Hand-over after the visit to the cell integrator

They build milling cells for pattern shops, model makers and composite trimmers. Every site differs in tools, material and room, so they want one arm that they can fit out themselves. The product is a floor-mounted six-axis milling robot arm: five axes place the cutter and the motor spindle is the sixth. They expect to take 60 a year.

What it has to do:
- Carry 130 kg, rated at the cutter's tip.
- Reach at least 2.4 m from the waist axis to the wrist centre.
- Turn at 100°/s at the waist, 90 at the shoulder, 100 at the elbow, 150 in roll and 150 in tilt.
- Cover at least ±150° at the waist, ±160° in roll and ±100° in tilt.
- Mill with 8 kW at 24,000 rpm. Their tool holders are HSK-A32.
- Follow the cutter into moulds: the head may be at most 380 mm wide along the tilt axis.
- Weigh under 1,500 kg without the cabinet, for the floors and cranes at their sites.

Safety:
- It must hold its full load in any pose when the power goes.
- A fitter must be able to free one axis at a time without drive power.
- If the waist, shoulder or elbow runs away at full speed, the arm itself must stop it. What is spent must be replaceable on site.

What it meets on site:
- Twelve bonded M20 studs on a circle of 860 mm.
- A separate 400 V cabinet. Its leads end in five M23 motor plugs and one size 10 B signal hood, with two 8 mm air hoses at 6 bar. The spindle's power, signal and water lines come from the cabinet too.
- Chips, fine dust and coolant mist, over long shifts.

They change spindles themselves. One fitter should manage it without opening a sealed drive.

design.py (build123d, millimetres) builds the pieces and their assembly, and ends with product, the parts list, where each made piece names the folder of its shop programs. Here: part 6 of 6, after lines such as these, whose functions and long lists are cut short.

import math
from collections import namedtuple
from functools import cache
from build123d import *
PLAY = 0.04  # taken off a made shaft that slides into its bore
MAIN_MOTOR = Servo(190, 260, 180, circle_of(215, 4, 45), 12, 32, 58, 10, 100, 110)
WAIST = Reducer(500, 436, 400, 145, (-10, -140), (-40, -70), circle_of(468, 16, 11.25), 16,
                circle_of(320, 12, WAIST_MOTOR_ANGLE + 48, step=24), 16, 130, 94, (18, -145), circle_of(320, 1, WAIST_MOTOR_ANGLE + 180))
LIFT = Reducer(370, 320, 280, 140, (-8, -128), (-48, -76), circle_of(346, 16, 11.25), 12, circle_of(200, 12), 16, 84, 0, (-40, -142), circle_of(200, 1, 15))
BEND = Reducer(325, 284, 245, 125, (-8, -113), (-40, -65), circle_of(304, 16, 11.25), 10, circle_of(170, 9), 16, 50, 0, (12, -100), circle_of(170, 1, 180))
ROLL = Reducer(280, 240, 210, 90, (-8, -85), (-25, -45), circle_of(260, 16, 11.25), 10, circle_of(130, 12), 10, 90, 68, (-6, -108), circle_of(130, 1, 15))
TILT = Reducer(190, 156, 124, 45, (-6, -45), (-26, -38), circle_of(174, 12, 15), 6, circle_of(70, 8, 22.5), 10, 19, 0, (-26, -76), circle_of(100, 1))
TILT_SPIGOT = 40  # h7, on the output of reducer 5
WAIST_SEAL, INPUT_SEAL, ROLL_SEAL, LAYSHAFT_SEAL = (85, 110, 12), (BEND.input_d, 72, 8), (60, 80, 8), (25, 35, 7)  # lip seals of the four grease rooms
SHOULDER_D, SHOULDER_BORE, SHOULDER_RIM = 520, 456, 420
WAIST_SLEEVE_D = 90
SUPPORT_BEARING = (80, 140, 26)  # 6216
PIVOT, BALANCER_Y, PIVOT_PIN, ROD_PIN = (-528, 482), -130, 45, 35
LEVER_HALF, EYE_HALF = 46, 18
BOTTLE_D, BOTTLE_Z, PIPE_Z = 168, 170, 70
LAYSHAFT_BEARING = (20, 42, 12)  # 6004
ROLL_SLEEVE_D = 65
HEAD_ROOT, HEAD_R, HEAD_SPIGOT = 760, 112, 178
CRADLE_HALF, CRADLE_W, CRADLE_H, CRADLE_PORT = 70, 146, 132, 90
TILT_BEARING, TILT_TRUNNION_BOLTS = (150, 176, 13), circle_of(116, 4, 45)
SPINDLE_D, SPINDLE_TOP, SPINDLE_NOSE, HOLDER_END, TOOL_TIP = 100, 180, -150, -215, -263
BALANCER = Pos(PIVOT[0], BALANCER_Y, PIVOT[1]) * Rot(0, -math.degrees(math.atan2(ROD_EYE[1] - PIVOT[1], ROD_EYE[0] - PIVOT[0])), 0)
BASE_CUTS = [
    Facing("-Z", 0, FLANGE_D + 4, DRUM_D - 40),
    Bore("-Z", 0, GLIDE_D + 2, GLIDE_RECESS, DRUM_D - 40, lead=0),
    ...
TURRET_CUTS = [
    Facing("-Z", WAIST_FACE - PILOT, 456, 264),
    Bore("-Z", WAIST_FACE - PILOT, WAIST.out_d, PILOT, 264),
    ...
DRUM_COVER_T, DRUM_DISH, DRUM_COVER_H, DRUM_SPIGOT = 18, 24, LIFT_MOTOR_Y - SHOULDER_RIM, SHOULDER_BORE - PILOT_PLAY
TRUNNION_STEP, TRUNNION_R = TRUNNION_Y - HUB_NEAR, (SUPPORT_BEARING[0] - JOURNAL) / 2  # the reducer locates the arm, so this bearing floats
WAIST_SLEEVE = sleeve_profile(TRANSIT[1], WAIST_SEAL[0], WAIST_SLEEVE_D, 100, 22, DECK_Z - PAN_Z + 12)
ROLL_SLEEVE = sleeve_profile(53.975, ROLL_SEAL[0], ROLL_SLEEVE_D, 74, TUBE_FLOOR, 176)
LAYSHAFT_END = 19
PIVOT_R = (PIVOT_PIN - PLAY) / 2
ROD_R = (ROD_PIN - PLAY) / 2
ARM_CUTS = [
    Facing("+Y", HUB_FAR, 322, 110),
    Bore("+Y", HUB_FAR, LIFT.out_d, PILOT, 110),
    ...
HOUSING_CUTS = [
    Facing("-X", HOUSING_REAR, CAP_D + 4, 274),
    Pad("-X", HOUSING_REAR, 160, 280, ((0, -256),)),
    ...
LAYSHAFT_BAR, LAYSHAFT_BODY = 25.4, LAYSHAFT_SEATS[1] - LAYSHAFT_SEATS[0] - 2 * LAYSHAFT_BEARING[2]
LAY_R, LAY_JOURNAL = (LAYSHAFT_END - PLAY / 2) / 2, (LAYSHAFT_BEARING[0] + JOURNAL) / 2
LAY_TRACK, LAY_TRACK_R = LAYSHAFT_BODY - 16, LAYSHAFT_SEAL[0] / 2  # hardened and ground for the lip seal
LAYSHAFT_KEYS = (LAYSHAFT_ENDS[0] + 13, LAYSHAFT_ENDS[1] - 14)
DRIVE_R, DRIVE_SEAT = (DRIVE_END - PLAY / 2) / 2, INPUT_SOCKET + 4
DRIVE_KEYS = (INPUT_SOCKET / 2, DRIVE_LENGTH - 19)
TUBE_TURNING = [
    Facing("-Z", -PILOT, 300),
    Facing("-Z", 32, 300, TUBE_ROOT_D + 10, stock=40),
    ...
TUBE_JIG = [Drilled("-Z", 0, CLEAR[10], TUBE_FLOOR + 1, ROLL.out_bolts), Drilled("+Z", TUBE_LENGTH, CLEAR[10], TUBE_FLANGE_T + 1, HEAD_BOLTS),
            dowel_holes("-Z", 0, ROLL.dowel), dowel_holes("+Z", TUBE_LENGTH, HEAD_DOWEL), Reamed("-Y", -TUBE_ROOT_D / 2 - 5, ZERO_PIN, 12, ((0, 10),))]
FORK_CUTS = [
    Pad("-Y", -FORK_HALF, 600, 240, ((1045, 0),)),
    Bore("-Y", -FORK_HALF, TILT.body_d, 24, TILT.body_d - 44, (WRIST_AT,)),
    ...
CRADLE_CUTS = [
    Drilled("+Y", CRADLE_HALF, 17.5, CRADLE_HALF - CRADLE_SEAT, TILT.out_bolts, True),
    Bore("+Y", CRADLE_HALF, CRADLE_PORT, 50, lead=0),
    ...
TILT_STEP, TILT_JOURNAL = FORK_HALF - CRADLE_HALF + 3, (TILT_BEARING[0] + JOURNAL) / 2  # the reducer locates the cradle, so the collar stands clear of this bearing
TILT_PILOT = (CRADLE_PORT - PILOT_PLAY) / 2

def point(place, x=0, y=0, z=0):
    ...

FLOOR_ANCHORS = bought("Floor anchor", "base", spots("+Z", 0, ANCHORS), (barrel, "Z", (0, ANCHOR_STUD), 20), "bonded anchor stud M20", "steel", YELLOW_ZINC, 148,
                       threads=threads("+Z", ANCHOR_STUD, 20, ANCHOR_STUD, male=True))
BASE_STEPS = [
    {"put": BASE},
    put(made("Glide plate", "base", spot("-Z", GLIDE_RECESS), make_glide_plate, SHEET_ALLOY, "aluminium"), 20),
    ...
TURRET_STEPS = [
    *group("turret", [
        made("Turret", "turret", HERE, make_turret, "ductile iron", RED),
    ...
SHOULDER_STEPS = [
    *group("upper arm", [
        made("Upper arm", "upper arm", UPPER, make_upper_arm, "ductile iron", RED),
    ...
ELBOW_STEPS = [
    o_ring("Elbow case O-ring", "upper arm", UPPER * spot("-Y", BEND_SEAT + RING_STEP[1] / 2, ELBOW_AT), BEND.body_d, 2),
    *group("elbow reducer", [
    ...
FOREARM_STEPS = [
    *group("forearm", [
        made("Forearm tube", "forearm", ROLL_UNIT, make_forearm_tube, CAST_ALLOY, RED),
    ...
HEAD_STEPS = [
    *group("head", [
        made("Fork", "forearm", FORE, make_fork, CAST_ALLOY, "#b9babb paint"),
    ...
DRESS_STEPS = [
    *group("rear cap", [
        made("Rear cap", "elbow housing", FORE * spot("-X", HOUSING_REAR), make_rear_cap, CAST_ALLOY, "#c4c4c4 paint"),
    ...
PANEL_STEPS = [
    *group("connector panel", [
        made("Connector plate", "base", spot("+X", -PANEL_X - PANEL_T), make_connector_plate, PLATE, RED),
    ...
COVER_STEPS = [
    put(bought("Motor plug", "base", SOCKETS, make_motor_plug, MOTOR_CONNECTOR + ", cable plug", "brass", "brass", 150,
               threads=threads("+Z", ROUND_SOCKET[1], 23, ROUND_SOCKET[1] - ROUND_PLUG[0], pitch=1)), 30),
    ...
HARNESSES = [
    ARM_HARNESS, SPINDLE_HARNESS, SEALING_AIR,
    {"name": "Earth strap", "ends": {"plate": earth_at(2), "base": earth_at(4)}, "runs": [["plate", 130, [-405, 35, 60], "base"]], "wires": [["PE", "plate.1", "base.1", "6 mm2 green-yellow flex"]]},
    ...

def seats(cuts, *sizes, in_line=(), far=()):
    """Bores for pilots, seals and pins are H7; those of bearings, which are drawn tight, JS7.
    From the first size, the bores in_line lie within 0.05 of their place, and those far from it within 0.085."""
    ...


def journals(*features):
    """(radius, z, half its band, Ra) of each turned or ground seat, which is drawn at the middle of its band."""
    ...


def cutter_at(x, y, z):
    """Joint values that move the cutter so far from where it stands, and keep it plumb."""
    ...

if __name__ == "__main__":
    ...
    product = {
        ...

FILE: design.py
        "tolerances": {
            "Base": seats(BASE_CUTS, WAIST.body_d, WAIST_SEAL[1], in_line=[WAIST_SEAL[1]]),
            "Turret": seats(TURRET_CUTS, WAIST.out_d, MAIN_MOTOR.pilot, LIFT.body_d, SHOULDER_BORE, WAIST_SLEEVE_D, PIVOT_PIN,
                            in_line=[MAIN_MOTOR.pilot, WAIST_SLEEVE_D], far=[LIFT.body_d, SHOULDER_BORE]),
            "Drum cover": {"general": "ISO 2768-mK", "datums": [[0, SHOULDER_D / 2 - 8, 0], [0, DRUM_SPIGOT / 2, -4]], "features": [
                {"at": [0, DRUM_SPIGOT / 2, -4], "size": [-0.04, 0.04], "ra": 1.6}, {"at": [0, MAIN_MOTOR.pilot / 2, DRUM_COVER_H - 3], "size": "H7", "position": 0.1, "ra": 1.6}]},
            "Upper arm": seats(ARM_CUTS, LIFT.out_d, BEND.body_d, SUPPORT_BEARING[1], ROD_PIN, far=[SUPPORT_BEARING[1]]),
            "Elbow housing": seats(HOUSING_CUTS, ROLL.body_d, BEND.out_d, MAIN_MOTOR.pilot, LAYSHAFT_BEARING[1], INPUT_SEAL[1], ROLL_SEAL[1], LAYSHAFT_SEAL[1],
                                   in_line=[LAYSHAFT_BEARING[1], ROLL_SEAL[1], LAYSHAFT_SEAL[1], BEND.out_d, MAIN_MOTOR.pilot, INPUT_SEAL[1]]),
            "Forearm tube": seats(TUBE_TURNING + TUBE_JIG, ROLL.out_d, ROLL_SLEEVE_D, in_line=[ROLL_SLEEVE_D]),
            "Fork": seats(FORK_CUTS, TILT.body_d, TILT_BEARING[1], HEAD_SPIGOT, in_line=[TILT_BEARING[1]]),
            "Spindle cradle": seats(CRADLE_CUTS, TILT_SPIGOT, SPINDLE_D, CRADLE_PORT, in_line=[CRADLE_PORT]),
            "Waist sleeve": journals((WAIST_SLEEVE[6][0], -10, 0.018, 1.6), (WAIST_SEAL[0] / 2, WAIST_SLEEVE[0][1] + 20, 0.02, 0.4)),
            "Roll sleeve": journals((ROLL_SLEEVE[6][0], -10, 0.015, 1.6), (ROLL_SEAL[0] / 2, ROLL_SLEEVE[0][1] + 14, 0.02, 0.4)),
            "Shoulder trunnion": journals((TRUNNION_R, TRUNNION_STEP - 12, 0.01, 0.8)),
            "Pivot pin": journals((PIVOT_R, 50, 0.012, 0.8)),
            "Rod pin": journals((ROD_R, -LEVER_HALF, 0.012, 0.8)),
            "Elbow drive shaft": journals(*((DRIVE_R, z, 0.008, 1.6) for z in DRIVE_KEYS)),
            "Layshaft": journals(*((LAY_JOURNAL, z, 0.007, 0.8) for z in (-5, LAYSHAFT_BODY + 5)), *((LAY_R, z, 0.01, 1.6) for z in LAYSHAFT_KEYS), (LAY_TRACK_R, LAY_TRACK + 8, 0.02, 0.4)),
            "Tilt trunnion": journals((TILT_JOURNAL, 15, 0.013, 0.8), (TILT_PILOT, -2, 0.018, 1.6)),
            **{name: {"general": "ISO 2768-mK", "features": [{"at": [0, d / 2, 2], "size": "H7", "ra": 1.6}]} for name, d in (
                ("Waist gear", WAIST.input_d + PLAY), ("Roll gear", ROLL.input_d + PLAY), ("Waist pinion", MAIN_MOTOR.shaft), ("Roll pinion", LAYSHAFT_END))},
        },
        "harnesses": HARNESSES,
        "order": BASE_STEPS + TURRET_STEPS + SHOULDER_STEPS + ELBOW_STEPS + FOREARM_STEPS + DRESS_STEPS + HEAD_STEPS + PANEL_STEPS + COVER_STEPS,
        "show": [
            {"move": {**cutter_at(-150, -300, -200), "spindle": 720}, "seconds": 1},
            {"move": {**cutter_at(-150, 300, -200), "spindle": 1800}, "seconds": 1, "steady": True},
            {"move": {**cutter_at(250, 300, -200), "spindle": 2520}, "seconds": 0.8, "steady": True},
            {"move": {**cutter_at(250, -300, -200), "roll": 45, "spindle": 3600}, "seconds": 1, "steady": True},
            {"move": {"waist": 50, "shoulder": -35, "elbow": -15, "roll": -140, "tilt": -110, "spindle": 4320}, "seconds": 1.6},
            {"move": {**cutter_at(0, 0, 0), "spindle": 5040}, "seconds": 1.4},
        ],
        "stands": False,
        "mounted": ["Base-1", *FLOOR_ANCHORS],
        "spec": {
            "grams": 1310000,
            "volts": 400,
            "flows": [{"of": "oil", "bar": 180, "in": point(BALANCER, 150, 0, BOTTLE_Z), "out": point(BALANCER, 420, 0, 25), "bore": 6}],  # at the relief pressure
        },
    }
